**Background**

We make moulded toys and assemble simple electronics, and our range lacks a first flying toy. We need a ready-to-fly, palm-size toy quadcopter for children flying indoors and outdoors on calm, dry days. It uses our existing 2.4 GHz transmitter and USB charging lead, neither of which is part of this job.

**Goals**

- 200,000 craft a year.
- Flying mass 18 g.
- Six minutes of flight from one 3.7 V lithium cell, at an average draw of 5.5 W.
- Control out to 30 m in the open.
- A full charge within 90 minutes.
- A glossy metallic look from above, in colours we can change between batches.
- Factory cost below US$8, without transmitter and lead.

**Constraints**

- No more than 145 mm across the longest diagonal and 40 mm high, ready to fly.
- When the craft drifts level into a flat upright wall, from any side, something other than a blade must touch first. Whatever does this must take 3 N pressed down at its outer end.
- It must survive a 1 m drop onto a hard floor.
- A parent must be able to change a propeller or its protection without tools, and see which propeller goes where.
- The cell may be reached only with a tool.
- It must run at 5 to 35 °C. Waterproofing is not needed.
- The charging lead delivers plain 5 V through a two-pin plug of 1.25 mm pitch.
- Our moulds open in a straight line, without side actions. Our presses do not fill broad walls under 0.9 mm in rigid styrenics or 0.7 mm in polyolefins.

---

**Every gram has to be lifted**

The brief fixes the energy first: 5.5 W for 0.1 h is 0.55 Wh, which at 3.7 V is 150 mAh. A pouch cell of that capacity with its protection board weighs 4.0 g. Four small motors take another 5.6 g. That leaves little more than 8 g of the 18 g for shells, electronics, propellers and whatever keeps the blades off the wall.

Brushless motors would each need a three-phase driver, and gearing would add gears, shafts and bearings at four places. Neither suits an $8 craft. I choose brushed coreless motors with the propellers pressed straight onto their shafts.

The size limit would allow a larger craft. With the same gap between discs and the same bumper reach beyond the blades, 145 mm permits propellers of about 54 mm on an 81 mm shaft diagonal. But shells, board and bumpers grow with area, by about a quarter, or 2.5 g. Hover power follows mass to the power 1.5, divided by propeller diameter, so the larger craft needs about 5% more. I settle on 72 mm between opposite shafts. Neighbouring shafts are then 72/√2 = 50.9 mm apart, and 47.5 mm propellers leave 3.4 mm between discs.

My mass estimate comes to 20.7 g, so I size the drive for that and not for 18 g. Each rotor carries 5.2 g in hover. I estimate 16,500 rpm and 0.3 A there, and 22,500 rpm, 0.55 A and 9.5 g of thrust at full throttle. Four times 9.5 g is 1.8 times the weight, which is enough to climb and correct. The motor gives 0.72 mN·m per ampere, so 0.55 A is 0.40 mN·m, right at its rating. The board limits each motor to a mean of 0.6 A.

The motor is 6 mm across and 12 mm long. A 15 mm can would run cooler, but at the same density the set would gain 5.6 × 3/12 = 1.4 g. The price of the short can is heat: the winding loses 0.3² × 2.85 = 0.26 W in hover and 0.86 W at full throttle. Minutes of unbroken full throttle will make it hot.

**A board that reaches the motors**

A small central board would need eight long motor leads and arms that are stiff by themselves. Instead the board is an X of 0.6 mm FR4, with a ring round each motor. It lies on the seam between two shells and stiffens the arms, and the motor leads are only as long as the trip round the can. The rings have a 6.5 mm bore, so the can passes with 0.25 mm all round.

The top shell has to look like metallic lacquer. ABS takes paint readily, and 0.9 mm is the thinnest our presses fill. The bottom shell needs no paint, so it can be white PP at 0.7 mm. In ABS at 0.9 mm it would weigh over 1 g more. The white wall also lets the charge lamp glow through.

Each motor's front end sits in a collar of the top shell. Guide ribs leave 0.2 mm on the diameter, and a crush rib on each stands 0.1 mm into the can and grips it. The collar's 0.9 mm lid takes the thrust. In the bottom shell three ribs centre the rear end, with steps 0.2 mm below it that catch a knock on the propeller. Four windows in each collar and an open floor in each cup let cooling air through.

The shells snap together at the pods, where a loop on the bottom shell rides over a tab on the top. It springs out 0.5 mm. Its legs are 0.75 mm thick and bend over about 6.5 mm, so the strain is 3 × 0.75 × 0.5/(2 × 6.5²) = 1.3%, which PP takes easily. Four 1.2 × 4 tapping screws go up through the belly and the board into the top shell's bosses. They clamp the board, and they put the cell behind a screwdriver.

Both shells part on the seam. The top core shuts off the collar windows. In the bottom mould, steel from one half passes through the loops and steel from the other goes down behind their legs. No side action is needed.

**Propellers, and the wall**

The dome rises to 27.2 mm to cover the antenna, and the discs reach to 12.25 mm from the craft's middle. Blades at collar height would strike it, so a 9.6 mm hub lifts them to about 29.6 mm above the floor. There are two hands of propeller. Orange turns anticlockwise and white clockwise, one colour on each diagonal, so a spare can be matched by eye. With all four off, the colours alone would not show which goes where. So an O for orange stands at least 0.3 mm proud on the arm beside each orange propeller's pod, and the two pods without a letter take white. This costs only some engraving in the top shell's mould. Both hands of propeller are moulded in PP, 0.8 mm thick with 0.3 mm edges.

Full rings round the discs would protect best, but they are long, heavy and would lie in the gaps between discs. I use four open triangular guards in PP, all from one tool. Each reaches 29 mm from its shaft against the blade's 23.75 mm, and its rounded corners still lead the disc by about 1.9 mm when a wall comes square to the craft's side. The guard lies below the blades, so this holds only near level. Leaning more than about 10° towards such a wall, a blade can touch first.

A tang on the guard presses into a socket in the pod, and the guard pulls straight up once the blades are turned crosswise. At 3 N on the tip, the tang sees 3 × 23 = 69 N·mm on a section of 5.3 × 1.7²/6 = 2.6 mm³, or 27 MPa. PP yields near 30 MPa, so the margin is thin, though the guard's heel on the pod relieves the tang.

**Cell, wires and switch**

The cell hangs under the board on a 3 mm adhesive foam pad. Two low walls stop it sliding forward or back. Under it lie 0.7 mm of free height for swelling and a flat, closed belly that takes a crash over a broad face.

Full throttle draws 2.3 A, against 3.75 A steady for the cell. Four blocked rotors on a full cell draw 4 × 4.2/2.85 = 5.9 A, below its 7.5 A burst rating, and the firmware must stop them after 0.2 s. The slide switch is rated at only 0.3 A, so it turns on a MOSFET that feeds motors and logic. A charger on the board takes the lead's 5 V and gives the cell 150 mA.

The antenna is 28 mm of insulated wire, about a quarter wave. It rises 10.5 mm from the board and runs under the dome, with its far end free.

Motor leads leave the rear of the can, turn under it, rise on its arm side and are soldered under the board. Everything electrical is therefore joined and run on the open bench. Then the board goes into the upturned top shell and the motors are pushed home; the bottom shell snaps on, the screws follow, then guards, then propellers. A failed motor means opening the craft and soldering, which I accept to save four plugs.

**Against the brief**

- Volume, 200,000 a year: not shown. Moulded pieces, a routed board and a die-cut pad suit it, but 800,000 guards and 400,000 propellers of each hand a year call for a count of cavities and press hours before the tools are ordered.
- Mass, 18 g: missed, at an estimated 20.7 g. The two shells are the largest share, at about 7 g, and our presses allow no thinner walls. To reach 18 g the shells alone would have to lose 2.7 g, and I see no cheap way to do that. Before the shells' moulds are released I need your answer: will you accept 20.7 g, for which the drive is already sized?
- Six minutes at 5.5 W: to be tested. Hover at 1.3 A is 4.8 W and gives 150/1300 h = 6.9 min. At 5.5 W it is 0.555/5.5 h = 6.05 min, with almost nothing in hand; if the cell falls short, it must be a larger one, which adds mass.
- One 3.7 V cell: met.
- 30 m of control: to be tested.
- Your 2.4 GHz transmitter: match not shown. The radio and the firmware, which is not part of this design, must use its protocol, and I need that from you before the board is fixed.
- Charge within 90 minutes: to be tested. 150 mAh at 150 mA is an hour, plus the taper at the end.
- Metallic look, colours by batch: met, by the paint.
- Size: met, at 130 mm over the guards against 145 mm, and 32.8 mm high against 40 mm.
- Level contact with a wall: met by about 1.9 mm at the worst angle.
- 3 N on a guard: to be tested, with little in hand. The ABS socket takes the same moment and has still to be worked out; if either is too weak, tang or socket wall must be thickened.
- 1 m drop: to be tested.
- Changing guards and propellers without tools: to be tested, for the pull by hand.
- Seeing which propeller goes where: met, by the raised O beside the two pods for orange; the two without a letter take white. The colours alone would show it only while the opposite propeller is in place.
- The propeller's hold: to be tested. A 0.73 mm bore on a 0.8 mm shaft stretches the PP by nearly 10%, and it may relax.
- Cell behind a tool: met, by four screws.
- 5 to 35 °C: to be tested, with long full throttle on a hot day as the worst case.
- Charging plug: met, with a two-pin 1.25 mm socket.
- Straight-opening moulds and wall limits: met on the broad walls; the blades' edges, the screw bosses and the lip of the guard's socket are thinner, locally.
- Cost: not costed. Prices for the bought parts, moulding, painting and assembly have to be added up against the US$8. Brushed direct drive, one board for circuit and stiffness, simple moulds and a single guard tool serve it.

design.py (build123d, millimetres) builds the pieces and their assembly, and ends with product, the parts list, where each made piece names the folder of its shop programs. Its other words: bodies: what moves as one, the first standing still; joins: how the copies of a body hold; joints: a tree, each at 0 in the pose drawn; stops: copies that meet at the end of a range; cables: drawn only; order: each copy with the way it comes from, and how far; show: about six seconds of the product at work; yearly: how many are made in a year; spec: the ratings, loads, sizes and flows of such a product; drives: what moves each axis; balances: it walks, flies, swims or balances.

FILE: design.py
"""Aerobat Four-Axis a palm-size toy quadcopter. The nose is +x; switch and charge socket are in the tail."""

import functools
import math

from build123d import *


# Layout. A pod's own frame has its origin on the floor under the shaft, and x pointing outward.
DIAGONAL = 72
ARMS = (45, 135, 225, 315)
SEAM = 13.3  # the shells meet here
TOP_WALL = 0.9
BOTTOM_WALL = 0.7
DRAFT = 1.5  # degrees
RIB_DRAFT = 1
SHUT_OFF_DRAFT = 3  # where steel shuts on steel
ROOT_FILLET = 0.25  # inside the pods; the roots of ribs and bosses are left sharp
CRUSH = 0.1  # each crush rib stands this far into its mate, so that a pair is tight by twice the moulding's tolerance

# Body: an X with four hollow sides
WAIST = 15.7  # from the middle to a side
SIDE_R = 26
ARM_END = 32.5  # the arms end inside the pods
SKIN_DRAFT = 1.5
# Height from the seam in the middle and on an arm, the radius and steepness of the fall between them, and the fullness of the sections
DOME = dict(side=1, middle=13.9, arm=6.2, reach=24, fall=3.2, across=3.4, full=4.3)
BELLY = dict(side=-1, middle=12.2, arm=1.8, reach=21.2, fall=5.4, across=7, full=5)
BELLY_FLAT, BELLY_EDGE = 2.4, 2  # the belly ends in a closed, flat floor under the cell
BLEND = 1.2  # where an arm runs into its pod

# Pod, upper half
POD_R = 6.2
SHOULDER = 19.9
COLLAR_R = 4.95
COLLAR_TOP = 23.3
OPENING_R = 2.8
POD_EDGE = 0.5
WINDOW_ANGLES = (66, 130, -66, -130)
WINDOW_W, WINDOW_TOP = 2.3, 22.1
HOOD_R, HOOD_TOP_R, HOOD_W = 7.65, 7.55, 8.2  # the pod swells outward, between two cheeks, round the guard's socket
CHEEK_ANGLE, CHEEK_INSET, CHEEK_FLARE, CHEEK_CORNER = 36.5, 0.5, 0.15, 0.3
UPPER_CHEEK = [(SEAM, 7, 1.3), (19, 6.8, 1.15), (20.5, 6.1, 1.1), (22.9, 6, 1), (COLLAR_TOP, 5.6, 0.85)]  # height, radius, width; it ends in an ear beside the guard
COLLAR_RIBS, COLLAR_RIB_END = (0, 98, 180, -98), 19.2  # they guide the motor, and grip it with a crush rib each
GRIP_L = 2.4
LETTER_X, LETTER_TOP, LETTER_FALL = -11, 22.3, 19.7  # an O on the arm beside each orange propeller's pod; its top slopes with the arm, 0.3 above the crest
LETTER_O = (0.85, 1.5)  # radii

# Pod, lower half
BAND_Z, BAND_EDGE, CONE_Z = 11.4, 1, 9.3
CUP_R, CUP_RIM, CUP_FLOOR = 5.55, 3, 5.3
FOOT_R, FOOT_T, FOOT_W, FOOT_CORNER, FOOT_ANGLES = 5.3, BOTTOM_WALL, 2.7, 0.5, (0, 90, -90)
NOTCH_W = 2.4
CUP_RIBS, CUP_RIB_TOP = (0, 120, -120), 12  # they centre and carry the motor
CUP_HOLE_R = 4.3  # in the cup's floor, for cooling air; the lamp glows through the white cup
CORBEL_R, CORBEL_FOOT, CORBEL_Z = 2.2, 7.6, 9.4  # the ribs' undersides slope up between these heights
LOWER_CHEEK = [(SEAM, 7.6, 1.2), (9.3, 7.4, 1), (8.2, 5.7, 1)]  # it screens the slot behind the latch's leg
LEDGE_R = 6.9  # the band swells under the hood

# Latch: a loop of the bottom shell snaps over a tab of the top shell
TAB_R, TAB_W, TAB_H = 8.25, 5.1, 1.3
RAMP_W, TAB_RAMP_H = 0.3, 0.45  # under the tab's edge and on the bar's
LOOP_IN, LOOP_OUT, LOOP_W, LOOP_GAP = 7.75, 8.5, 8, 5.4
LOOP_FOOT, LOOP_TOP = 7.9, 16
LOOP_ROOT = 8.7  # slots free the legs from here up, so that they spring over the tab with 1.3% of strain
LATCH_PLAY = 0.15

# Guard
GUARD_REACH, GUARD_CORNER, GUARD_SPREAD, GUARD_DROOP = 29, 4.5, 24.5, 5.5
GUARD_BAR_W, GUARD_BAR_H, GUARD_EDGE = 1.8, 2.5, 0.8
GUARD_ROOT_W, GUARD_ROOT_R = 5.5, 7.5
GUARD_TOP = COLLAR_TOP - 0.3
TANG_IN, TANG_OUT, TANG_ARC, TANG_L, TANG_DRAFT = 5, 6.7, 54, 3.6, 0.6  # the root goes on down into a socket in the hood, as strong as the two bars
TANG_FLARE = 0.15  # the socket's lead-in, and the tang's gusset
TANG_PRESS = 0.04  # all round; where the tolerance takes this away, the crush ribs on its ends still hold it

MOTOR_D, MOTOR_L, MOTOR_NOSE = 6, 12, 2.2
SHAFT_D, SHAFT_OUT = 0.8, 4
MOTOR_OHMS, MOTOR_AMPS = 2.85, 0.6  # the winding, which passes 1.3 A when it is blocked, and the board's current limit
MOTOR_FACE = COLLAR_TOP - TOP_WALL  # against the collar's lid, which takes the thrust
MOTOR_REAR = MOTOR_FACE - MOTOR_L
MOTOR_PLAY = 0.2  # on the diameter, in the ribs of collar and cup
MOTOR_STOP = MOTOR_REAR - 0.2  # steps in the cup's ribs catch a knock on the propeller
LEAD_D, LEAD_Y, LEAD_BEND, LEAD_RISE = 0.5, 0.9, 1.5, -3.6  # the leads rise beside the can
LEAD_PAD_X, LEAD_PAD_L, LEAD_PAD_W = -6.8, 2.4, 1.1  # and lie on open pads under the board's arm

# Propeller; its origin is the lower end of the hub
PROP_D = 47.5
HUB_Z, HUB_H = 23.2, 9.6
HUB_D, CAP_D, CAP_Z, CAP_EDGE = 3.8, 4.2, 5.1, 1.6
DIMPLE_D, DIMPLE_DEPTH = 0.9, 0.15
BORE_D = 0.73  # round, and 0.07 tight on the motor's standard 0.8 shaft
BORE_DEPTH = MOTOR_FACE + SHAFT_OUT - HUB_Z  # the shaft bottoms, so the hub can't be pushed onto the motor's nose
BLADE_Z = 6.4
# Radius, leading edge, trailing edge, pitch angle; the last row lies past the tip. The pitch loads the motor to its rating at full throttle.
BLADE_ROWS = [(0, 1.3, -1.3, 24), (4, 2.3, -2, 22), (9, 3.4, -2.8, 18), (14, 3.8, -3.1, 14), (18.5, 3.4, -2.8, 11), (22, 2.1, -1.9, 9), (25, 1.2, -1.2, 8)]
BLADE_T, BLADE_EDGE = 0.8, 0.3
AEROFOIL = [(-0.05, -0.4), (0, 0), (0.06, 0.65), (0.15, 0.95), (0.35, 1), (0.7, 0.95), (0.88, 0.7), (1, 0), (1.05, -0.4)]  # share of the chord, and of the thickness beyond the edge's
BLADE_HALF, BLADE_CAMBER = 4.5, 0.4
BLADE_ANGLES = (-54, 41, -55, 57)

# Screws: TAPPING 1.2 x 4, from below through the board into the top shell
SCREW_D, SCREW_L, SCREW_HEAD_D, SCREW_HEAD_H = 1.2, 4, 2.3, 1
SCREW_CIRCLE_R = 24.5
BOSS_D, PILOT_D, PILOT_END_D = 2.5, 0.95, 0.65
WELL_D, SCREW_HOLE_D = 2.7, 1.4

# Board
BOARD_T, BOARD_ARM_W, BOARD_SIDE_R, BOARD_RING_D, BOARD_BORE_D, BOARD_EYE_D = 0.6, 3.8, 21.5, 9.2, 6.5, 5
BOARD_TAIL, BOARD_TAIL_Y, BOARD_CORNER = -14.5, (-6.4, 8.2), 1
CELL_HOLE_D, ANTENNA_HOLE_D = 0.8, 0.5
CELL_PADS = [(10.4, -1.3), (10.4, 1.3)]  # plus, minus
ANTENNA_PAD, ANTENNA_RISE = (10.2, 4.6), 10.5  # the wire rises from its feed and runs toward the tail under the dome, well clear of the copper
ANTENNA_L, ANTENNA_D, ANTENNA_CORE, ANTENNA_BEND = 28, 0.6, 0.32, 3  # a quarter wave at 2.4 GHz in sleeved wire

# Cell 651725 and its pad
CELL_T, CELL_W, CELL_L, CELL_END_L, CELL_END_T, CELL_WIRE = 6.5, 17, 25, 4, 4, 1
CELL_VOLTS, CELL_BURST = 3.7, 7.5  # the burst is in amperes, 50C
PAD_W, PAD_L, PAD_T, PAD_Y, PAD_CORNER = 10, 12, 3, -2, 1
CELL_Z = SEAM - PAD_T - CELL_T
CRADLE_L, CRADLE_PLAY, CRADLE_TOP = 8, 0.5, 6  # a low wall along each side of the cell; a tenth of its thickness is free under it, for swelling

# Slide switch (PCM12 pattern) and two-pin 1.25 mm charge socket, under the board's tail
SWITCH_AT = (-12.6, -1.8)
SWITCH_L, SWITCH_W, SWITCH_H = 6.7, 2.6, 1.4
LEVER_L, LEVER_W, LEVER_T, SWITCH_TRAVEL = 3, 1.3, 0.8, 1.5
SWITCH_PEG_PITCH, SWITCH_HOLE_D = 3, 0.9
SOCKET_AT = (-11.3, 5.6)
SOCKET_W, SOCKET_H, SOCKET_L, SOCKET_BACK = 4.25, 3.5, 5.5, 1.05
SOCKET_PITCH, SOCKET_PIN, SOCKET_HOLE_D = 1.25, 0.32, 0.5

PODS = [Rot(0, 0, angle) * Pos(DIAGONAL / 2, 0) for angle in ARMS]
SCREWS = [Rot(0, 0, angle) * Pos(SCREW_CIRCLE_R, 0) for angle in ARMS]
UP = (Align.CENTER, Align.CENTER, Align.MIN)
DOWN = (Align.CENTER, Align.CENTER, Align.MAX)


def lean(height, angle=DRAFT):
    """How far a drafted wall leans over this height."""
    return abs(height) * math.tan(math.radians(angle))


def turned(profile, arc=360):
    """A profile of (radius, z), revolved about z, evenly to both sides of +x."""
    with BuildPart() as solid:
        with BuildSketch(Plane.XZ.rotated((0, 0, -arc / 2))):
            with BuildLine():
                Polyline(*profile, close=True)
            make_face()
        revolve(axis=Axis.Z, revolution_arc=arc)
    return solid.part


def block(x0, x1, width, z0, z1, taper=DRAFT):
    """A block astride the x axis that narrows from z0 to z1."""
    base = Plane(((x0 + x1) / 2, 0, z0), x_dir=(1, 0, 0), z_dir=(0, 0, z1 - z0))
    with BuildPart() as solid:
        with BuildSketch(base):
            Rectangle(x1 - x0, width)
        extrude(amount=abs(z1 - z0))
        draft(solid.faces().filter_by(Axis.Z, reverse=True), base, taper)
    return solid.part


def rib(profile, width, root):
    """An upright rib with a profile of (x, z). It is this wide at height root, and narrows toward its far end."""
    xs, zs = zip(*profile)
    tip = max(zs, key=lambda z: abs(z - root))
    with BuildPart() as solid:
        with BuildSketch(Plane.XZ):
            with BuildLine():
                Polyline(*profile, close=True)
            make_face()
        extrude(amount=width, both=True)
        add(block(min(xs) - 1, max(xs) + 1, width, root, tip, RIB_DRAFT), mode=Mode.INTERSECT)
    return solid.part


def crush_rib(root, tip):
    """An upright ridge with its edge on the z axis, facing +x. It falls back at its tip, to lead its mate in."""
    with BuildPart() as ridge:
        for z, back in ((root, 0), (tip + math.copysign(0.6, root - tip), 0.02), (tip, 2.5 * CRUSH)):
            with BuildSketch(Plane.XY.offset(z)):
                Polygon((-back, 0), (-0.35, 0.35 - back), (-0.35, back - 0.35), align=None)
        loft(ruled=True)
    return ridge.part


def tang_sector(grow):
    """The drafted sector that the tang fills, this much wider at each end."""
    apex = -grow / math.sin(math.radians(TANG_ARC / 2))
    with BuildPart() as sector:
        with BuildSketch(Plane.XY.offset(SHOULDER)):
            Polygon((apex, 0), *[(9, side * lean(9 - apex, TANG_ARC / 2)) for side in (-1, 1)], align=None)
        extrude(amount=-TANG_L)
        draft(sector.faces().filter_by(Axis.Z, reverse=True), Plane((0, 0, SHOULDER), z_dir=(0, 0, -1)), TANG_DRAFT)
    return sector.part


def tang(press=0):
    """The socket of the guard's tang; with press, the tang."""
    inner, outer, tip, back = TANG_IN - press / 2, TANG_OUT + press / 2, SHOULDER - TANG_L, lean(TANG_L, TANG_DRAFT)
    profile = [(inner, SHOULDER), (inner + back, tip), (outer - back, tip), (outer, SHOULDER - 2 * TANG_FLARE), (outer + TANG_FLARE, SHOULDER)]
    return turned(profile, 90) & tang_sector(press / 2)


def skin_section(form, wall, share):
    """A section of the body from the seam up to the crest of an arm; share runs from 0 at the waist to 1 in the pod."""
    centre, radius = Vector(WAIST + SIDE_R, 0), SIDE_R + wall
    angle = share * (math.pi / 4 + math.asin((ARM_END - centre.X / math.sqrt(2)) / radius))
    rim = centre + Vector(-math.cos(angle), math.sin(angle)) * radius
    run = Vector(1, 1).normalized() * ARM_END * share - rim
    crown = lambda r: form["arm"] + (form["middle"] - form["arm"]) * math.exp(-(abs(r) / form["reach"]) ** form["fall"])
    points = [rim + Vector(0, 0, SEAM)]
    for k in range(1, 17):
        p = rim + run * (k / 16) ** form["full"]
        from_crest, from_side = abs(p.X**2 - p.Y**2) / (2 * p.length + 1e-9), (p - centre).length - radius
        out = from_crest / (from_crest + from_side)
        top = crown(p.length) - wall * math.hypot(1, crown(p.length + 0.5) - crown(p.length - 0.5))
        height = top * (1 - out ** form["across"]) ** (1 / form["full"])
        points.append(p + run.normalized() * lean(height, SKIN_DRAFT) * out + Vector(0, 0, SEAM + form["side"] * height))
    return Edge.make_spline(points, parameters=list(range(17)))


def skin(form, wall=0):
    """Dome or belly as a solid; with a wall, the room inside it. Half an arm is lofted, then mirrored and patterned."""
    sections = [skin_section(form, wall, k / 20) for k in range(21)]
    flank = Shell.make_loft([Wire([section]) for section in sections]).face()
    diagonal = Plane((0, 0, 0), z_dir=(1, -1, 0))
    left, right = sections[-1], sections[-1].mirror(diagonal)
    end = Face(Wire([left, right, Edge.make_line(left @ 0, right @ 0)]))
    faces = [face.rotate(Axis.Z, 90 * k) for face in (flank, flank.mirror(diagonal), end) for k in range(4)]
    rim = [edge for face in faces for edge in face.edges() if abs(edge.center().Z - SEAM) < 1e-4]
    return Solid(Shell([*faces, Face(Wire(rim))]))


def belly(wall=0):
    """The belly, cut off at its floor; with a wall, the room inside it."""
    with BuildPart() as solid:
        add(skin(BELLY, wall))
        split(bisect_by=Plane.XY.offset(BELLY_FLAT + wall))
        fillet(solid.edges().group_by(Axis.Z)[0], BELLY_EDGE - wall)
    return solid.part


def blended(body, barrel):
    """Dome or belly with a barrel on each arm, and a blend where they meet."""
    with BuildPart() as solid:
        add(body)
        with Locations(*PODS):
            add(barrel)
        fillet(solid.edges(Select.NEW).filter_by(GeomType.BSPLINE).filter_by(lambda edge: abs(edge.center().Z - SEAM) > 0.5), BLEND)
    return solid.part


def cheeks(rows):
    """The two rounded ribs that flank a pod's latch and flare into the barrel."""
    with BuildPart() as cheek:
        for z, radius, width in rows:
            inner = lean(z - SEAM, RIB_DRAFT) - CHEEK_INSET
            with BuildSketch(Plane.XY.offset(z)) as section:
                Polygon((4, inner), (radius, inner), (radius, inner + width), (4, inner + width + CHEEK_FLARE * (radius - 4)), align=None)
                fillet(section.vertices().group_by(Axis.X)[-1], CHEEK_CORNER)
        loft(ruled=True)
    left = cheek.part.rotate(Axis.Z, CHEEK_ANGLE)
    return [left, left.mirror(Plane.XZ)]


def barrel():
    with BuildPart() as solid:
        add(turned([(0, SEAM), (POD_R, SEAM), (POD_R - lean(SHOULDER - SEAM), SHOULDER), (0, SHOULDER)]))
        fillet(solid.edges().group_by(Axis.Z)[-1], POD_EDGE)
    return solid.part


def upper_pod():
    """What a barrel carries: collar, hood, cheeks and latch tab."""
    with BuildPart() as pod:
        add(turned([(0, SEAM), (COLLAR_R + lean(SHOULDER - SEAM), SEAM), (COLLAR_R - lean(COLLAR_TOP - SHOULDER), COLLAR_TOP), (0, COLLAR_TOP)]))
        fillet(pod.edges().group_by(Axis.Z)[-1], POD_EDGE)
        add(turned([(4, SEAM), (HOOD_R, SEAM), (HOOD_TOP_R, SHOULDER), (4, SHOULDER)], 90) & block(2, 9, HOOD_W, SEAM, COLLAR_TOP, RIB_DRAFT))
        add(cheeks(UPPER_CHEEK))
        tab = [(6, SEAM), (TAB_R - RAMP_W, SEAM), (TAB_R, SEAM + TAB_RAMP_H), (TAB_R - lean(TAB_H - TAB_RAMP_H), SEAM + TAB_H), (6, SEAM + TAB_H)]
        add(turned(tab, 90) & block(5, 9, TAB_W, SEAM, LOOP_TOP))
    return pod.part


def upper_pod_room():
    """The core of a pod: it leaves the motor's ribs and the walls of the guard's socket, and shuts off the windows and the socket's end."""
    ceiling, bore, collar, tip = SHOULDER - TOP_WALL, POD_R - TOP_WALL, COLLAR_R - TOP_WALL, SHOULDER - TANG_L
    guide = (MOTOR_D + MOTOR_PLAY) / 2
    with BuildPart() as room:
        add(turned([(0, SEAM), (bore, SEAM), (bore - lean(ceiling - SEAM), ceiling), (collar, ceiling), (collar - lean(MOTOR_FACE - ceiling), MOTOR_FACE), (0, MOTOR_FACE)]))
        fillet([level.sort_by(SortBy.RADIUS)[-1] for level in room.edges().filter_by(GeomType.CIRCLE).group_by(Axis.Z)[1:]], ROOT_FILLET)
        add(turned([(4.5, SEAM), (HOOD_R - TOP_WALL, SEAM), (HOOD_TOP_R - TOP_WALL, SHOULDER), (4.5, SHOULDER)], 90) & block(2, 9, HOOD_W - 2 * TOP_WALL, SEAM, tip, RIB_DRAFT))
        with Locations(*[Rot(0, 0, angle) for angle in WINDOW_ANGLES]):
            add(block(3.5, COLLAR_R + 0.15, WINDOW_W + 0.2, ceiling - 0.5, WINDOW_TOP, SHUT_OFF_DRAFT))
        guide_rib = rib([(guide, COLLAR_TOP), (guide, COLLAR_RIB_END + 0.7), (guide + 0.4, COLLAR_RIB_END), (collar + 0.5, COLLAR_RIB_END), (collar + 0.7, COLLAR_TOP)], TOP_WALL + 0.15, COLLAR_TOP)
        grip = Pos(MOTOR_D / 2 - CRUSH, 0) * Rot(0, 0, 180) * crush_rib(COLLAR_TOP, MOTOR_FACE - GRIP_L)
        with Locations(*[Rot(0, 0, angle) for angle in COLLAR_RIBS]):
            add(guide_rib, mode=Mode.SUBTRACT)
            add(grip, mode=Mode.SUBTRACT)
        socket = turned([(collar - 0.04, SHOULDER), (collar + 0.04, tip), (8, tip), (8, SHOULDER)], 120)
        add(socket & tang_sector(TOP_WALL), mode=Mode.SUBTRACT)
    return room.part


def upper_pod_holes():
    """The opening round the hub and the guard's socket."""
    with BuildPart() as holes:
        add(turned([(0, MOTOR_FACE), (OPENING_R - 0.1, MOTOR_FACE), (OPENING_R - 0.05, COLLAR_TOP - 0.2), (OPENING_R + 0.1, COLLAR_TOP), (0, COLLAR_TOP)]))
        add(tang())
    return holes.part


def colour_letter():
    """The O for orange, about its own axis. It rises from inside the arm to a flat, sloping top."""
    foot, height, (inner, outer) = SEAM + DOME["arm"], 4, LETTER_O
    with BuildPart() as letter:
        add(turned([(inner, foot), (outer, foot), (outer - lean(height), foot + height), (inner + lean(height), foot + height)]))
        split(bisect_by=Plane((0, 0, LETTER_TOP), z_dir=Vector(0, 0, -1).rotate(Axis.Y, LETTER_FALL)))
    return letter.part


@functools.cache
def top_outside():
    with BuildPart() as outside:
        add(blended(skin(DOME), barrel()))
        with Locations(*PODS):
            add(upper_pod())
            add(upper_pod_holes(), mode=Mode.SUBTRACT)
        with Locations(*[pod * Pos(LETTER_X, 0) for pod in PODS[0::2]]):
            add(colour_letter())
    return outside.part


@functools.cache
def top_inside():
    """The room under the dome, with four screw bosses that bear on the board and are cored up to the wall."""
    foot, top = SEAM + BOARD_T, SEAM + DOME["middle"]
    boss = turned([(BOSS_D / 2, foot), (BOSS_D / 2 + lean(top - foot, RIB_DRAFT), top), (PILOT_END_D / 2, top), (PILOT_D / 2, foot + 0.2), (PILOT_D / 2 + 0.15, foot)])
    with BuildPart() as inside:
        add(skin(DOME, TOP_WALL))
        with Locations(*SCREWS):
            add(boss, mode=Mode.SUBTRACT)
        with Locations(*PODS):
            add(upper_pod_room())
    return inside.part


def make_top_shell():
    with BuildPart() as shell:
        add(top_outside())
        add(top_inside(), mode=Mode.SUBTRACT)
    return shell.part


def loop_front():
    """The outline of a latch loop, seen from outside: two legs, and a bar with round shoulders."""
    with BuildPart() as front:
        with BuildSketch(Plane.YZ) as outline:
            with BuildLine():
                side = [(LOOP_W / 2 - lean(z - SEAM), z) for z in (LOOP_FOOT - 1, SEAM, LOOP_TOP)]
                Polyline(*side, *[(-y, z) for y, z in reversed(side)], close=True)
            make_face()
            fillet(outline.vertices().group_by(Axis.Y)[-1], 1)
        extrude(amount=9)
        add(loop_gap(), mode=Mode.SUBTRACT)
    return front.part


def loop_gap():
    """The room between a loop's legs, open downward."""
    return block(3, 10, LOOP_GAP + 0.2, LOOP_FOOT - 1, SEAM + TAB_H + LATCH_PLAY, RIB_DRAFT)


def loop_slots():
    """The slot behind each leg, open upward."""
    slot = [(POD_R + 0.05, SEAM), (POD_R + 0.15, LOOP_ROOT), (LOOP_IN - 0.7, LOOP_ROOT), (LOOP_IN - 0.3, LOOP_ROOT + 0.2), (LOOP_IN - 0.1, LOOP_ROOT + 0.7), (LOOP_IN, SEAM)]
    return turned(slot, 120) & loop_front()


def latch_loop():
    """Two legs that spring from the cup, before their slots are cut, and a bar over the tab; the bar's inner edge is ramped to ride over it."""
    profile = [(5, LOOP_FOOT), (LOOP_OUT - 1.2, LOOP_FOOT), (LOOP_OUT - 0.5, LOOP_FOOT + 0.35), (LOOP_OUT - 0.1, LOOP_FOOT + 1.2), (LOOP_OUT, SEAM),
               (LOOP_OUT - 0.03, LOOP_TOP), (LOOP_IN + RAMP_W, LOOP_TOP), (LOOP_IN + 0.03, LOOP_TOP - 0.6), (LOOP_IN, SEAM), (5, SEAM)]
    return turned(profile, 120) & loop_front()


def castellation():
    """What is missing from a cup's skirt: all under the rim but three feet, and four notches."""
    with BuildPart() as gaps:
        Cylinder(POD_R, CUP_RIM, align=UP)
        for angle in FOOT_ANGLES:
            with BuildSketch(Plane.YZ.rotated((0, 0, angle)).offset(3)) as foot:
                Polygon((-FOOT_W / 2, CUP_RIM), (lean(CUP_RIM) - FOOT_W / 2, 0), (FOOT_W / 2 - lean(CUP_RIM), 0), (FOOT_W / 2, CUP_RIM), align=None)
                fillet(foot.vertices().group_by(Axis.Y)[0], FOOT_CORNER)
            extrude(amount=4, mode=Mode.SUBTRACT)
        with PolarLocations(0, 4, 45):
            add(block(3, 7, NOTCH_W, CUP_RIM, CUP_FLOOR))
    return gaps.part


def cup_hollow():
    """The profile under the cup's ribs, from the top of the floor's hole to the axis."""
    return [(CUP_HOLE_R - 0.03, CUP_FLOOR + BOTTOM_WALL), (CUP_HOLE_R - 0.2, CORBEL_FOOT), (CORBEL_R, CORBEL_Z), (0, CORBEL_Z)]


def cup():
    """Band, cone and cup, down to the feet, hollow under its floor."""
    inside = FOOT_R - FOOT_T
    with BuildPart() as solid:
        add(turned([(0, SEAM), (POD_R, SEAM), (POD_R - lean(SEAM - BAND_Z, 2), BAND_Z), (CUP_R + 0.2, CONE_Z + 0.05), (CUP_R, CONE_Z), (FOOT_R, 0), (inside, 0),
                    (inside - lean(CUP_FLOOR, RIB_DRAFT), CUP_FLOOR), (CUP_HOLE_R, CUP_FLOOR), *cup_hollow()]))
        fillet(solid.edges().filter_by_position(Axis.Z, BAND_Z, BAND_Z), BAND_EDGE)
    return solid.part


def lower_pod():
    """What a cup carries: cheeks, the ledge under the hood, and the latch loop."""
    ledge = turned([(5, SEAM), (LEDGE_R, SEAM), (LEDGE_R - lean(BOTTOM_WALL), SEAM - BOTTOM_WALL), (5, SEAM - BOTTOM_WALL)], 90) & loop_gap()
    return [*cheeks(LOWER_CHEEK), ledge, latch_loop()]


def lower_pod_room():
    """The core of a cup: it leaves three stepped ribs, and shuts off on the cone that rises through the floor."""
    floor, bore, inside, seat = CUP_FLOOR + BOTTOM_WALL, POD_R - BOTTOM_WALL, CUP_R - BOTTOM_WALL, (MOTOR_D + MOTOR_PLAY) / 2
    with BuildPart() as room:
        add(turned([(0, SEAM), (bore, SEAM), (bore - lean(SEAM - BAND_Z, 2), BAND_Z), (inside + 0.2, CONE_Z + 0.3), (inside, CONE_Z + 0.1), (inside - 0.1, floor), *cup_hollow()]))
        fillet(room.edges().filter_by(GeomType.CIRCLE).group_by(Axis.Z)[0].sort_by(SortBy.RADIUS)[-1], ROOT_FILLET)
        seat_rib = rib([(seat - 0.7, CUP_FLOOR), (seat - 0.6, MOTOR_STOP), (seat, MOTOR_STOP), (seat + 0.02, CUP_RIB_TOP - 0.6), (seat + 0.5, CUP_RIB_TOP),
                        (POD_R, CUP_RIB_TOP), (POD_R, CUP_FLOOR)], BOTTOM_WALL + 0.25, CUP_FLOOR)
        with Locations(*[Rot(0, 0, angle) for angle in CUP_RIBS]):
            add(seat_rib, mode=Mode.SUBTRACT)
    return room.part


@functools.cache
def bottom_outside():
    seat = SEAM - BOTTOM_WALL
    with BuildPart() as outside:
        add(blended(belly(), cup()))
        with Locations(*PODS):
            add(castellation(), mode=Mode.SUBTRACT)
            add(lower_pod())
        with Locations(*SCREWS):
            add(turned([(0, 0), (WELL_D / 2 + lean(seat, RIB_DRAFT), 0), (WELL_D / 2, seat), (SCREW_HOLE_D / 2 + 0.03, seat), (SCREW_HOLE_D / 2, SEAM), (0, SEAM)]), mode=Mode.SUBTRACT)
    return outside.part


@functools.cache
def bottom_inside():
    """The room in the belly, with four screw wells that carry the board, the cell's cradle, the latches' slots and the tail's two notches."""
    side = CELL_W / 2 + CRADLE_PLAY
    with BuildPart() as inside:
        add(belly(BOTTOM_WALL))
        with Locations(*SCREWS):
            add(turned([(0, 0), (WELL_D / 2 + BOTTOM_WALL + lean(SEAM, RIB_DRAFT), 0), (WELL_D / 2 + BOTTOM_WALL, SEAM), (0, SEAM)]), mode=Mode.SUBTRACT)
        cradle = rib([(-CRADLE_L / 2, BELLY_FLAT), (1 - CRADLE_L / 2, CRADLE_TOP), (CRADLE_L / 2 - 1, CRADLE_TOP), (CRADLE_L / 2, BELLY_FLAT)], BOTTOM_WALL + 0.15, BELLY_FLAT)
        with PolarLocations(side + BOTTOM_WALL / 2, 2):
            add(cradle, rotation=(0, 0, 90), mode=Mode.SUBTRACT)
        with Locations(*PODS):
            add(lower_pod_room())
            add(loop_slots())
        with Locations((0, SWITCH_AT[1])):
            add(block(-WAIST - 2, -WAIST + 2, LEVER_W + SWITCH_TRAVEL + 1, SEAM, SEAM - SWITCH_H / 2 - LEVER_T / 2 - 0.5, SHUT_OFF_DRAFT))
        with Locations((0, SOCKET_AT[1])):
            add(block(-WAIST - 3, -WAIST + 2, SOCKET_W + 0.8, SEAM, SEAM - SOCKET_H - 0.3, SHUT_OFF_DRAFT))
    return inside.part


def make_bottom_shell():
    with BuildPart() as shell:
        add(bottom_outside())
        add(bottom_inside(), mode=Mode.SUBTRACT)
    return shell.part


def guard_plane(depth=0):
    """The drooping plane of the guard's top, or so far under it."""
    return Plane((0, 0, GUARD_TOP + lean(COLLAR_R, GUARD_DROOP) - depth), x_dir=Vector(1, 0, 0).rotate(Axis.Y, GUARD_DROOP), z_dir=Vector(0, 0, 1).rotate(Axis.Y, GUARD_DROOP))


def guard_outline(inset, root):
    """The rounded triangle of the guard, from this radius outward."""
    side = [(x, GUARD_ROOT_W / 2 + (x - COLLAR_R) * math.tan(math.radians(GUARD_SPREAD)) - inset / math.cos(math.radians(GUARD_SPREAD))) for x in (root, 2 * GUARD_REACH)]
    with BuildSketch() as outline:
        with BuildLine():
            Polyline(*side, *[(x, -y) for x, y in reversed(side)], close=True)
        make_face()
        with Locations(Rot(0, 0, 180)):
            Circle(GUARD_REACH - inset, mode=Mode.INTERSECT)
        fillet([v for v in outline.vertices() if v.X > GUARD_REACH / 2 and abs(v.Y) > 1], GUARD_CORNER - inset)
    return outline.sketch


def make_guard():
    """In the pod's frame. The root lies against the collar, between the ears; the guard pulls straight up to be changed."""
    with BuildPart() as guard:
        with BuildSketch(guard_plane()) as ring:
            add(guard_outline(0, 2))
            add(guard_outline(GUARD_BAR_W, GUARD_ROOT_R), mode=Mode.SUBTRACT)
            fillet(ring.vertices().group_by(Axis.X)[1], GUARD_EDGE)
        extrude(amount=GUARD_BAR_H, dir=(0, 0, -1))
        fillet([edge for face in guard.faces().filter_by(guard_plane()) for edge in face.edges()], GUARD_EDGE)
        with BuildSketch(Plane.XY.offset(SHOULDER)):  # the heel stands on the hood
            add(guard_outline(0.05, 2))
            Circle(HOOD_TOP_R - 0.1, mode=Mode.INTERSECT)
        extrude(amount=GUARD_BAR_H - GUARD_EDGE)
        Cylinder(TANG_IN - TANG_PRESS / 2, 2 * COLLAR_TOP, align=UP, mode=Mode.SUBTRACT)
        add(tang(TANG_PRESS))
        chamfer(guard.edges().group_by(Axis.Z)[0], 0.3)
        with Locations(*[Rot(0, 0, side * TANG_ARC / 2) * Pos((TANG_IN + TANG_OUT) / 2, side * CRUSH) * Rot(0, 0, side * 90) for side in (1, -1)]):
            add(crush_rib(SHOULDER, SHOULDER - TANG_L + 0.4))
    return guard.part


def camber(radius, pitch, y, hand):
    """A point on the middle line of a blade's section, y toward its leading edge. hand: 1 lifts when it turns anticlockwise, -1 clockwise."""
    return Vector(radius, hand * y, BLADE_Z + y * math.tan(math.radians(pitch)) + BLADE_CAMBER * (0.3 - (y / BLADE_HALF) ** 2))


def blade(hand):
    """A twisted, cambered aerofoil, trimmed to the blade's outline."""
    sections = []
    for radius, leading, trailing, pitch in BLADE_ROWS:
        middle = [camber(radius, pitch, leading + (trailing - leading) * share, hand) for share, _ in AEROFOIL]
        swell = BLADE_T - BLADE_EDGE if radius < PROP_D / 2 else 0
        halves = [Vector(0, 0, BLADE_EDGE + swell * full) / 2 for _, full in AEROFOIL]
        upper, lower = (Edge.make_spline([p + half * way for p, half in zip(middle, halves)], parameters=[share for share, _ in AEROFOIL]) for way in (1, -1))
        sections.append(Face(Wire([upper, Edge.make_line(upper @ 1, lower @ 1), lower, Edge.make_line(lower @ 0, upper @ 0)])))
    front, back = ([(row[0], hand * row[k]) for row in BLADE_ROWS[:-1]] for k in (1, 2))
    with BuildPart() as solid:
        loft(sections)
        with BuildSketch():
            with BuildLine():
                edge = Spline(*front, (PROP_D / 2, 0), *reversed(back))
                Line(edge @ 1, edge @ 0)
            make_face()
            split(bisect_by=Plane.YZ.offset(BORE_D))
        extrude(amount=HUB_H, dir=(0, 0, 1), mode=Mode.INTERSECT)
    return solid.part


def propeller(hand):
    with BuildPart() as prop:
        add(turned([(0, 0), (HUB_D / 2 - lean(CAP_Z), 0), (HUB_D / 2, CAP_Z - 0.2), (CAP_D / 2, CAP_Z), (CAP_D / 2, HUB_H), (0, HUB_H)]))
        fillet(prop.edges().group_by(Axis.Z)[-1], CAP_EDGE)
        with PolarLocations(0, 2):
            add(blade(hand))
        Cylinder(BORE_D / 2, BORE_DEPTH, align=UP, mode=Mode.SUBTRACT)
        Cone(BORE_D / 2 + 0.25, BORE_D / 2, 0.4, align=UP, mode=Mode.SUBTRACT)  # lead-in
        with Locations((0, 0, HUB_H)):
            Cone(DIMPLE_D / 2 - 0.05, DIMPLE_D / 2, DIMPLE_DEPTH, align=DOWN, mode=Mode.SUBTRACT)  # sinks the gate's scar
    return prop.part


def make_orange_propeller():
    return propeller(1)


def make_white_propeller():
    return propeller(-1)


def board_outline():
    """A cross with hollow sides, an eye at each screw, a ring round each motor, and a tail for switch and socket."""
    with BuildSketch() as outline:
        for angle in ARMS[:2]:
            Rectangle(DIAGONAL, BOARD_ARM_W, rotation=angle)
        fillet(outline.vertices().sort_by_distance((0, 0, 0))[:4], BOARD_SIDE_R)
        with Locations(*PODS):
            Circle(BOARD_RING_D / 2)
        fillet(outline.vertices().filter_by(lambda v: abs(Vector(v).length - DIAGONAL / 2 + BOARD_RING_D / 2) < 1.5), BOARD_CORNER)
        with Locations(*SCREWS):
            Circle(BOARD_EYE_D / 2)
        with Locations((BOARD_TAIL / 2, sum(BOARD_TAIL_Y) / 2)):
            RectangleRounded(-BOARD_TAIL, BOARD_TAIL_Y[1] - BOARD_TAIL_Y[0], BOARD_CORNER / 2)
        with Locations(*PODS):
            Circle(BOARD_BORE_D / 2, mode=Mode.SUBTRACT)
    return outline.sketch


SWITCH_PEGS = [(SWITCH_AT[0], SWITCH_AT[1] + k * SWITCH_PEG_PITCH / 2) for k in (-1, 1)]
SOCKET_PINS = [(SOCKET_AT[0], SOCKET_AT[1] + k * SOCKET_PITCH / 2) for k in (-1, 1)]


def make_control_board():
    """The bare board, with its underside on z = 0."""
    holes = [(SCREWS, SCREW_HOLE_D), (CELL_PADS, CELL_HOLE_D), ([ANTENNA_PAD], ANTENNA_HOLE_D), (SWITCH_PEGS, SWITCH_HOLE_D), (SOCKET_PINS, SOCKET_HOLE_D)]
    with BuildPart() as board:
        extrude(board_outline(), amount=BOARD_T)
        for places, diameter in holes:
            with Locations(*places):
                Hole(diameter / 2)
    return board.part


def make_antenna():
    """A length of insulated wire, bent over above the board's top at z = 0. Its sleeve stops on the board, the stripped end is soldered, and the far end is free."""
    run = ANTENNA_L - ANTENNA_RISE + (2 - math.pi / 2) * ANTENNA_BEND
    x, y = ANTENNA_PAD
    with BuildPart() as antenna:
        with BuildLine() as path:
            FilletPolyline((x, y, 0), (x, y, ANTENNA_RISE), (x - run, y, ANTENNA_RISE), radius=ANTENNA_BEND)
        with BuildSketch():
            with Locations(ANTENNA_PAD):
                Circle(ANTENNA_D / 2)
        sweep(path=path.line)
        with Locations(ANTENNA_PAD):
            Cylinder(ANTENNA_CORE / 2, BOARD_T + 0.4, align=DOWN)
    return antenna.part


def make_foam_pad():
    with BuildPart() as pad:
        with BuildSketch():
            RectangleRounded(PAD_W, PAD_L, PAD_CORNER)
        extrude(amount=PAD_T)
    return pad.part


def make_motor_can():
    """Its front face lies on z = 0. Magnet, winding, brushes and two sintered sleeves are inside the bought unit."""
    with BuildPart() as can:
        Cylinder(MOTOR_D / 2, MOTOR_L, align=DOWN)
        fillet(can.edges().group_by(Axis.Z)[-1], 0.4)
        Cylinder(MOTOR_NOSE / 2, 0.5, align=UP)
        with Locations((0, 0, -MOTOR_L)):
            Cylinder(MOTOR_D / 2 - 0.5, 0.4, align=UP, mode=Mode.SUBTRACT)  # the brush cap lies inside the rim
        with PolarLocations(MOTOR_D * 0.3, 3, 90):
            Hole(0.35, 0.6)  # vent dimples
        with Locations((0, 0, 0.5)):
            Hole(SHAFT_D / 2 + 0.03, MOTOR_L - 1.5)
    return can.part


def make_motor_shaft():
    with BuildPart() as shaft:
        with Locations((0, 0, SHAFT_OUT)):
            Cylinder(SHAFT_D / 2, SHAFT_OUT + MOTOR_L - 3, align=DOWN)
        chamfer(shaft.edges().group_by(Axis.Z)[-1], 0.1)
    return shaft.part


def make_cell():
    with BuildPart() as cell:
        with Locations((0, -CELL_END_L / 2)):
            Box(CELL_W, CELL_L - CELL_END_L, CELL_T, align=UP)
        fillet(cell.edges().filter_by(Axis.Y), 1.5)
        fillet(cell.faces().sort_by(Axis.Y)[0].edges(), 0.7)
    return cell.part


def make_cell_protection():
    """The cell's protection board, under tape at its end."""
    with BuildPart() as end:
        with Locations((0, (CELL_L - CELL_END_L) / 2, CELL_T / 2)):
            Box(CELL_W - 2, CELL_END_L, CELL_END_T)
        fillet(end.faces().sort_by(Axis.Y)[-1].edges(), 0.6)
    return end.part


def make_switch_body():
    """It seats on the board at z = 0, on two pegs; the lever points to -y."""
    with BuildPart() as body:
        Box(SWITCH_L, SWITCH_W, SWITCH_H, align=UP)
        with Locations((0, -SWITCH_W / 2, SWITCH_H / 2)):
            Box(LEVER_W + SWITCH_TRAVEL, 2, LEVER_T + 0.1, mode=Mode.SUBTRACT)
        with GridLocations(SWITCH_PEG_PITCH, 0, 2, 1):
            Cylinder(SWITCH_HOLE_D / 2 - 0.07, 0.5, align=DOWN)
        with Locations(*[(k * SWITCH_TRAVEL / 2, SWITCH_W / 2 + 0.4) for k in (-3, 1, 3)]):
            Box(0.4, 1.2, 0.15, align=UP)  # terminals
        with GridLocations(SWITCH_L + 0.4, SWITCH_W - 0.5, 2, 2):
            Box(0.6, 0.5, 0.15, align=UP)  # the frame's solder tabs
    return body.part


def make_switch_lever():
    """In the off position."""
    with BuildPart() as lever:
        with Locations((SWITCH_TRAVEL / 2, 0.95 - SWITCH_W / 2, SWITCH_H / 2)):
            Box(LEVER_W, LEVER_L + 0.95, LEVER_T, align=(Align.CENTER, Align.MAX, Align.CENTER))
        chamfer(lever.faces().sort_by(Axis.Y)[0].edges().filter_by(Axis.Z), 0.2)
    return lever.part


def make_charge_socket():
    """Mates with a two-pin 1.25 mm PicoBlade plug. It seats on the board at z = 0 and opens to -y."""
    depth = SOCKET_L - 2 * SOCKET_BACK
    with BuildPart() as socket:
        with Locations((0, SOCKET_BACK - SOCKET_L / 2)):
            Box(SOCKET_W, SOCKET_L, SOCKET_H, align=UP)
        with Locations((0, SOCKET_BACK - SOCKET_L, SOCKET_H / 2)):
            Box(SOCKET_W - 0.9, 2 * depth, SOCKET_H - 1, mode=Mode.SUBTRACT)
            with Locations((0, 0, SOCKET_H / 2)):
                Box(1.8, 2 * depth - 1, 2, mode=Mode.SUBTRACT)  # keyway
        with Locations((0, SOCKET_PIN / 2, SOCKET_H / 2)):
            with GridLocations(SOCKET_PITCH, 0, 2, 1):
                Box(SOCKET_PIN, depth, SOCKET_PIN, align=(Align.CENTER, Align.MAX, Align.CENTER))
                Box(SOCKET_PIN, SOCKET_PIN, SOCKET_H, align=(Align.CENTER, Align.MAX, Align.MAX))
    return socket.part


def make_screw():
    """Pan-head tapping screw with a cross recess."""
    with BuildPart() as screw:
        add(turned([(0, -SCREW_L), (0.1, -SCREW_L), (SCREW_D / 2, 0.8 * SCREW_D - SCREW_L), (SCREW_D / 2, 0), (SCREW_HEAD_D / 2, 0), (SCREW_HEAD_D / 2, SCREW_HEAD_H), (0, SCREW_HEAD_H)]))
        fillet(screw.edges().group_by(Axis.Z)[-1], 0.42)
        with Locations((0, 0, SCREW_HEAD_H)):
            for angle in (0, 90):
                Box(1.3, 0.3, 0.6, rotation=(0, 0, angle), align=DOWN, mode=Mode.SUBTRACT)
    return screw.part


def under_board(x, y):
    """The place of a part that hangs under the board and faces the tail."""
    return Plane((x, y, SEAM), x_dir=(0, 1, 0), z_dir=(0, 0, -1)).location


def rotor_place(k):
    return Pos(PODS[k].position) * Location((0, 0, HUB_Z), (0, 0, BLADE_ANGLES[k]))

if __name__ == "__main__":
    guard, can, shaft, screw = make_guard(), make_motor_can(), make_motor_shaft(), make_screw()
    orange, white = make_orange_propeller(), make_white_propeller()
    assembly = Compound(children=[
        Location() * make_top_shell(),  # Top shell-1
        Location() * make_bottom_shell(),  # Bottom shell-1
        *[pod * guard for pod in PODS],  # Guard
        *[rotor_place(k) * orange for k in (0, 2)],  # Orange propeller
        *[rotor_place(k) * white for k in (1, 3)],  # White propeller
        *[pod * Pos(0, 0, MOTOR_FACE) * can for pod in PODS[0::2]],  # Motor can CCW
        *[pod * Pos(0, 0, MOTOR_FACE) * shaft for pod in PODS[0::2]],  # Motor shaft CCW
        *[pod * Pos(0, 0, MOTOR_FACE) * can for pod in PODS[1::2]],  # Motor can CW
        *[pod * Pos(0, 0, MOTOR_FACE) * shaft for pod in PODS[1::2]],  # Motor shaft CW
        Location((0, 0, SEAM)) * make_control_board(),  # Control board-1
        Location((0, 0, SEAM + BOARD_T)) * make_antenna(),  # Antenna-1
        under_board(*SWITCH_AT) * make_switch_body(),  # Switch body-1
        under_board(*SWITCH_AT) * make_switch_lever(),  # Switch lever-1
        under_board(*SOCKET_AT) * make_charge_socket(),  # Charge socket-1
        Location((0, PAD_Y, SEAM - PAD_T)) * make_foam_pad(),  # Foam pad-1
        Location((0, 0, CELL_Z)) * make_cell(),  # Cell-1
        Location((0, 0, CELL_Z)) * make_cell_protection(),  # Cell protection-1
        *[place * Location((0, 0, SEAM - BOTTOM_WALL), (180, 0, 0)) * screw for place in SCREWS],  # Screw
    ])


def way_point(place, point, direction):
    """A point of a cable and its direction there, given in the frame of place."""
    at = (place * Pos(*point)).position
    return ["frame", list(at), list((place * Pos(Vector(point) + Vector(direction))).position - at)]


def motor_lead(pod, side, colour):
    """Out of the brush cap, round under the can's rim, up beside the can, and along the board's underside to its pad."""
    y, start, under = side * LEAD_Y, LEAD_RISE + 2 * LEAD_BEND, SEAM - LEAD_D / 2
    down, up, inward = (0, 0, -1), (0, 0, 1), (-1, 0, 0)
    way = [((start, y, MOTOR_REAR + 0.4), down), ((start, y, MOTOR_REAR), down), ((start - LEAD_BEND, y, MOTOR_REAR - LEAD_BEND), inward), ((LEAD_RISE, y, MOTOR_REAR), up),
           ((LEAD_RISE, y, under - LEAD_BEND), up), ((LEAD_RISE - LEAD_BEND, y, under), inward), ((LEAD_PAD_X, y, under), inward)]
    return {"d": LEAD_D, "finish": f"{colour} plastic", "through": [way_point(pod, *p) for p in way]}


def cell_lead(pad, y, z, colour):
    """Out of the taped end, along the cell's side above its cradle, and up into the board."""
    way = [((CELL_W / 2 - 1, y, z), (1, 0, 0)), ((pad[0], y - 3.5, z), (0, -1, 0)), ((*pad, SEAM - 2), (0, 0, 1)), ((*pad, SEAM), (0, 0, 1))]
    return {"d": CELL_WIRE, "finish": f"{colour} plastic", "through": [way_point(Location(), *p) for p in way]}


MOTOR = "coreless motor 6 x 12, shaft 0.8, 3.7 V, 48000 rpm"
MOTORS = {"CCW": f"{MOTOR}, anticlockwise, white and black leads", "CW": f"{MOTOR}, clockwise, red and blue leads"}  # seen on the shaft's end
CELL = "lithium polymer pouch cell 651725, 3.7 V, 150 mAh, 25C steady and 50C burst, with 8 A protection board and leads"
SWITCH = "surface-mount slide switch MSK-12C02, SPDT, 6.7 x 2.6, 1.5 mm travel, side lever 3, 0.3 A"
PROPELLERS = ["Orange propeller-1", "White propeller-1", "Orange propeller-2", "White propeller-2"]
SPINS = (1, -1, 1, -1)  # orange anticlockwise, white clockwise, seen from above
CANS, SHAFTS = ([f"Motor {part} {way}-{n}" for n in (1, 2) for way in MOTORS] for part in ("can", "shaft"))
FOUR = (1, 2, 3, 4)
FROM_ABOVE, FROM_BELOW = [0, 0, 1], [0, 0, -1]


def spun(turns, faster=()):
    """Every rotor so many turns on; those named have made two turns more."""
    return {f"rotor {n}": spin * 360 * (turns + 2 * (n in faster)) for n, spin in zip(FOUR, SPINS)}


product = {
    "name": "Aerobat Four-Axis toy quadcopter",
    "yearly": 200000,
    "pieces": {
        "Top shell": {"folder": "top_shell", "material": "ABS", "finish": "#7a1f8f paint"},  # a glossy metallic lacquer
        "Bottom shell": {"folder": "bottom_shell", "material": "PP", "finish": "white plastic"},
        "Guard": {"folder": "guard", "material": "PP", "finish": "white plastic"},
        "Orange propeller": {"folder": "orange_propeller", "material": "PP", "finish": "#ff9440 plastic"},
        "White propeller": {"folder": "white_propeller", "material": "PP", "finish": "white plastic"},
        "Control board": {"folder": "control_board", "material": "FR4", "finish": "red plastic"},  # solder mask
        "Antenna": {"bought": "insulated hook-up wire AWG 28, solid, 0.6 over the sleeve, cut to 29 and stripped at one end", "material": "copper wire in pvc", "finish": "grey plastic", "grams": 0.033},
        "Foam pad": {"folder": "foam_pad", "material": "foam", "finish": "black foam"},
        **{f"Motor can {way}": {"bought": motor, "material": "steel, nickel plated", "finish": "nickel", "grams": 1.33} for way, motor in MOTORS.items()},
        **{f"Motor shaft {way}": {"bought": motor, "material": "stainless steel", "finish": "steel", "grams": 0.068} for way, motor in MOTORS.items()},
        "Cell": {"bought": CELL, "material": "foil pouch, lithium polymer", "finish": "silver foil", "grams": 3.6},
        "Cell protection": {"bought": CELL, "material": "circuit board under polyimide tape", "finish": "yellow tape", "grams": 0.4},
        "Switch body": {"bought": SWITCH, "material": "zinc steel", "finish": "zinc steel", "grams": 0.08},
        "Switch lever": {"bought": SWITCH, "material": "pom", "finish": "black plastic", "grams": 0.01},
        "Charge socket": {"bought": "charge socket, PicoBlade 53048-0210, 2 pins at 1.25 mm, right angle, 1 A", "material": "nylon, brass pins", "finish": "ivory plastic", "grams": 0.05},
        "Screw": {"bought": f"TAPPING {SCREW_D}x{SCREW_L}"},
    },
    "bodies": {
        "frame": ["Top shell-1", "Bottom shell-1"],
        **{f"rotor {n}": [shaft, prop] for n, shaft, prop in zip(FOUR, SHAFTS, PROPELLERS)},
        "lever": ["Switch lever-1"],
    },
    "joins": [
        ["Bottom shell-1", "Top shell-1", "snap"],
        *[[can, "Top shell-1", "press"] for can in CANS],
        *[[f"Guard-{n}", "Top shell-1", "press"] for n in FOUR],
        *[[prop, shaft, "press"] for prop, shaft in zip(PROPELLERS, SHAFTS)],
        *[[part, "Control board-1", "solder"] for part in ("Antenna-1", "Switch body-1", "Charge socket-1")],
        ["Foam pad-1", "Control board-1", "glue"],  # the pad comes with adhesive on both faces
        ["Cell-1", "Foam pad-1", "glue"],
        ["Cell protection-1", "Cell-1", "solder"],  # the cell's maker spot-welds it to the tabs and tapes it
    ],
    "joints": [
        *[{"name": f"rotor {n}", "type": "hinge", "on": "frame", "moves": f"rotor {n}", "at": list(pod.position + Vector(0, 0, MOTOR_FACE)), "axis": [0, 0, 1]} for n, pod in zip(FOUR, PODS)],
        {"name": "power", "type": "slide", "on": "frame", "moves": "lever", "at": [*SWITCH_AT, SEAM - SWITCH_H / 2], "axis": [0, -1, 0], "range": [0, SWITCH_TRAVEL]},
    ],
    "stops": [{"joint": "power", "at": end, "between": ["Switch lever-1", "Switch body-1"]} for end in (0, SWITCH_TRAVEL)],
    # Direct drive: 0.72 mN m an ampere; 0.3 A in hover (16,500 rpm, 0.26 W of heat in the winding), 0.55 A at full throttle (22,500 rpm, 9.5 g of thrust), 1.3 A stalled
    "drives": [{"joint": f"rotor {n}", "by": [can, shaft], "rated": 0.0004, "peak": 0.0009, "speed": 132000, "brake": False}
               for n, can, shaft in zip(FOUR, CANS, SHAFTS)],
    "balances": True,  # it flies, on its gyro; the firmware is not part of this design
    # Rails: VBAT, 3.7 V from the cell, through the red and black cell leads to J1: 2.3 A at full throttle (the cell bears 3.75), and for a moment
    # 5.9 A at most, on a full cell with all four rotors blocked (it bears 7.5). The cell's protection board is its fuse against a short.
    # VBUS, 5 V, 0.15 A, from a USB lead in the charge socket J2 to the charger U5, which fills the cell to 4.2 V in about an hour.
    # U5 lights the lamp D9, behind the white shell beside the socket, until the cell is full, with the switch on or off; U1 reads that line and keeps the motors off.
    # VM, 3.7 V, from VBAT through the MOSFET Q5, which the slide switch SW1 turns on: it is the stop, and cuts drives and logic.
    # +3V0, 40 mA, from VM through the regulator U4: controller U1, gyro and accelerometer U2, radio U3 with its antenna. The four heading LEDs hang on VM, and U1 switches them.
    # Motors 1 and 3 are the anticlockwise type, 2 and 4 the clockwise: plus lead (white, red) on VM, minus lead on the low-side MOSFETs Q1 to Q4, at the pads M1 to M4.
    # U1 reads each motor's current on its shunt, R17 to R20: it holds the mean to the rated 0.6 A, and stops all four when one stays blocked for 0.2 s. No brakes, encoders or fans.
    "cables": [
        *[motor_lead(pod, side, colour) for pod, spin in zip(PODS, SPINS) for side, colour in zip((1, -1), ("white", "black") if spin > 0 else ("red", "blue"))],
        cell_lead(CELL_PADS[0], CELL_L / 2 - 2, CRADLE_TOP + CELL_WIRE, "red"),
        cell_lead(CELL_PADS[1], CELL_L / 2 - 2, CRADLE_TOP + 2.2 * CELL_WIRE, "black"),
    ],
    "order": [
        {"group": "electronics", "steps": [
            {"put": ["Control board-1"]},
            {"put": ["Antenna-1"], "from": FROM_ABOVE, "travel": 5},
            {"put": ["Switch body-1", "Switch lever-1"], "from": FROM_BELOW, "travel": 6},
            {"put": ["Charge socket-1"], "from": FROM_BELOW, "travel": 6},
            *[{"put": [can, shaft], "from": FROM_BELOW, "travel": 18} for can, shaft in zip(CANS, SHAFTS)],  # soldered and run on the open board
            {"put": ["Foam pad-1"], "from": FROM_BELOW, "travel": 6},
            {"put": ["Cell-1", "Cell protection-1"], "from": FROM_BELOW, "travel": 10},
        ]},
        {"put": ["Top shell-1"]},
        {"put": ["@electronics"], "from": FROM_BELOW, "travel": 18},  # each motor is pushed home in its collar
        {"put": ["Bottom shell-1"], "from": FROM_BELOW, "travel": 15},
        {"put": [f"Screw-{n}" for n in FOUR], "from": FROM_BELOW, "travel": 18},
        {"put": [f"Guard-{n}" for n in FOUR], "from": FROM_ABOVE, "travel": 12},
        {"put": PROPELLERS, "from": FROM_ABOVE, "travel": 8},
    ],
    "show": [
        {"move": {"power": SWITCH_TRAVEL}, "seconds": 0.5},
        {"light": True, "seconds": 0.4},
        {"move": spun(1), "seconds": 1},
        {"move": spun(5), "seconds": 1.6, "steady": True},
        {"move": spun(8, (1, 3)), "seconds": 1.3, "steady": True},
        {"move": spun(12, (2, 3)), "seconds": 1.4, "steady": True},
    ],
    "spec": {"grams": 18, "volts": CELL_VOLTS, "watts": 5.5, "run_hours": 0.1},
}
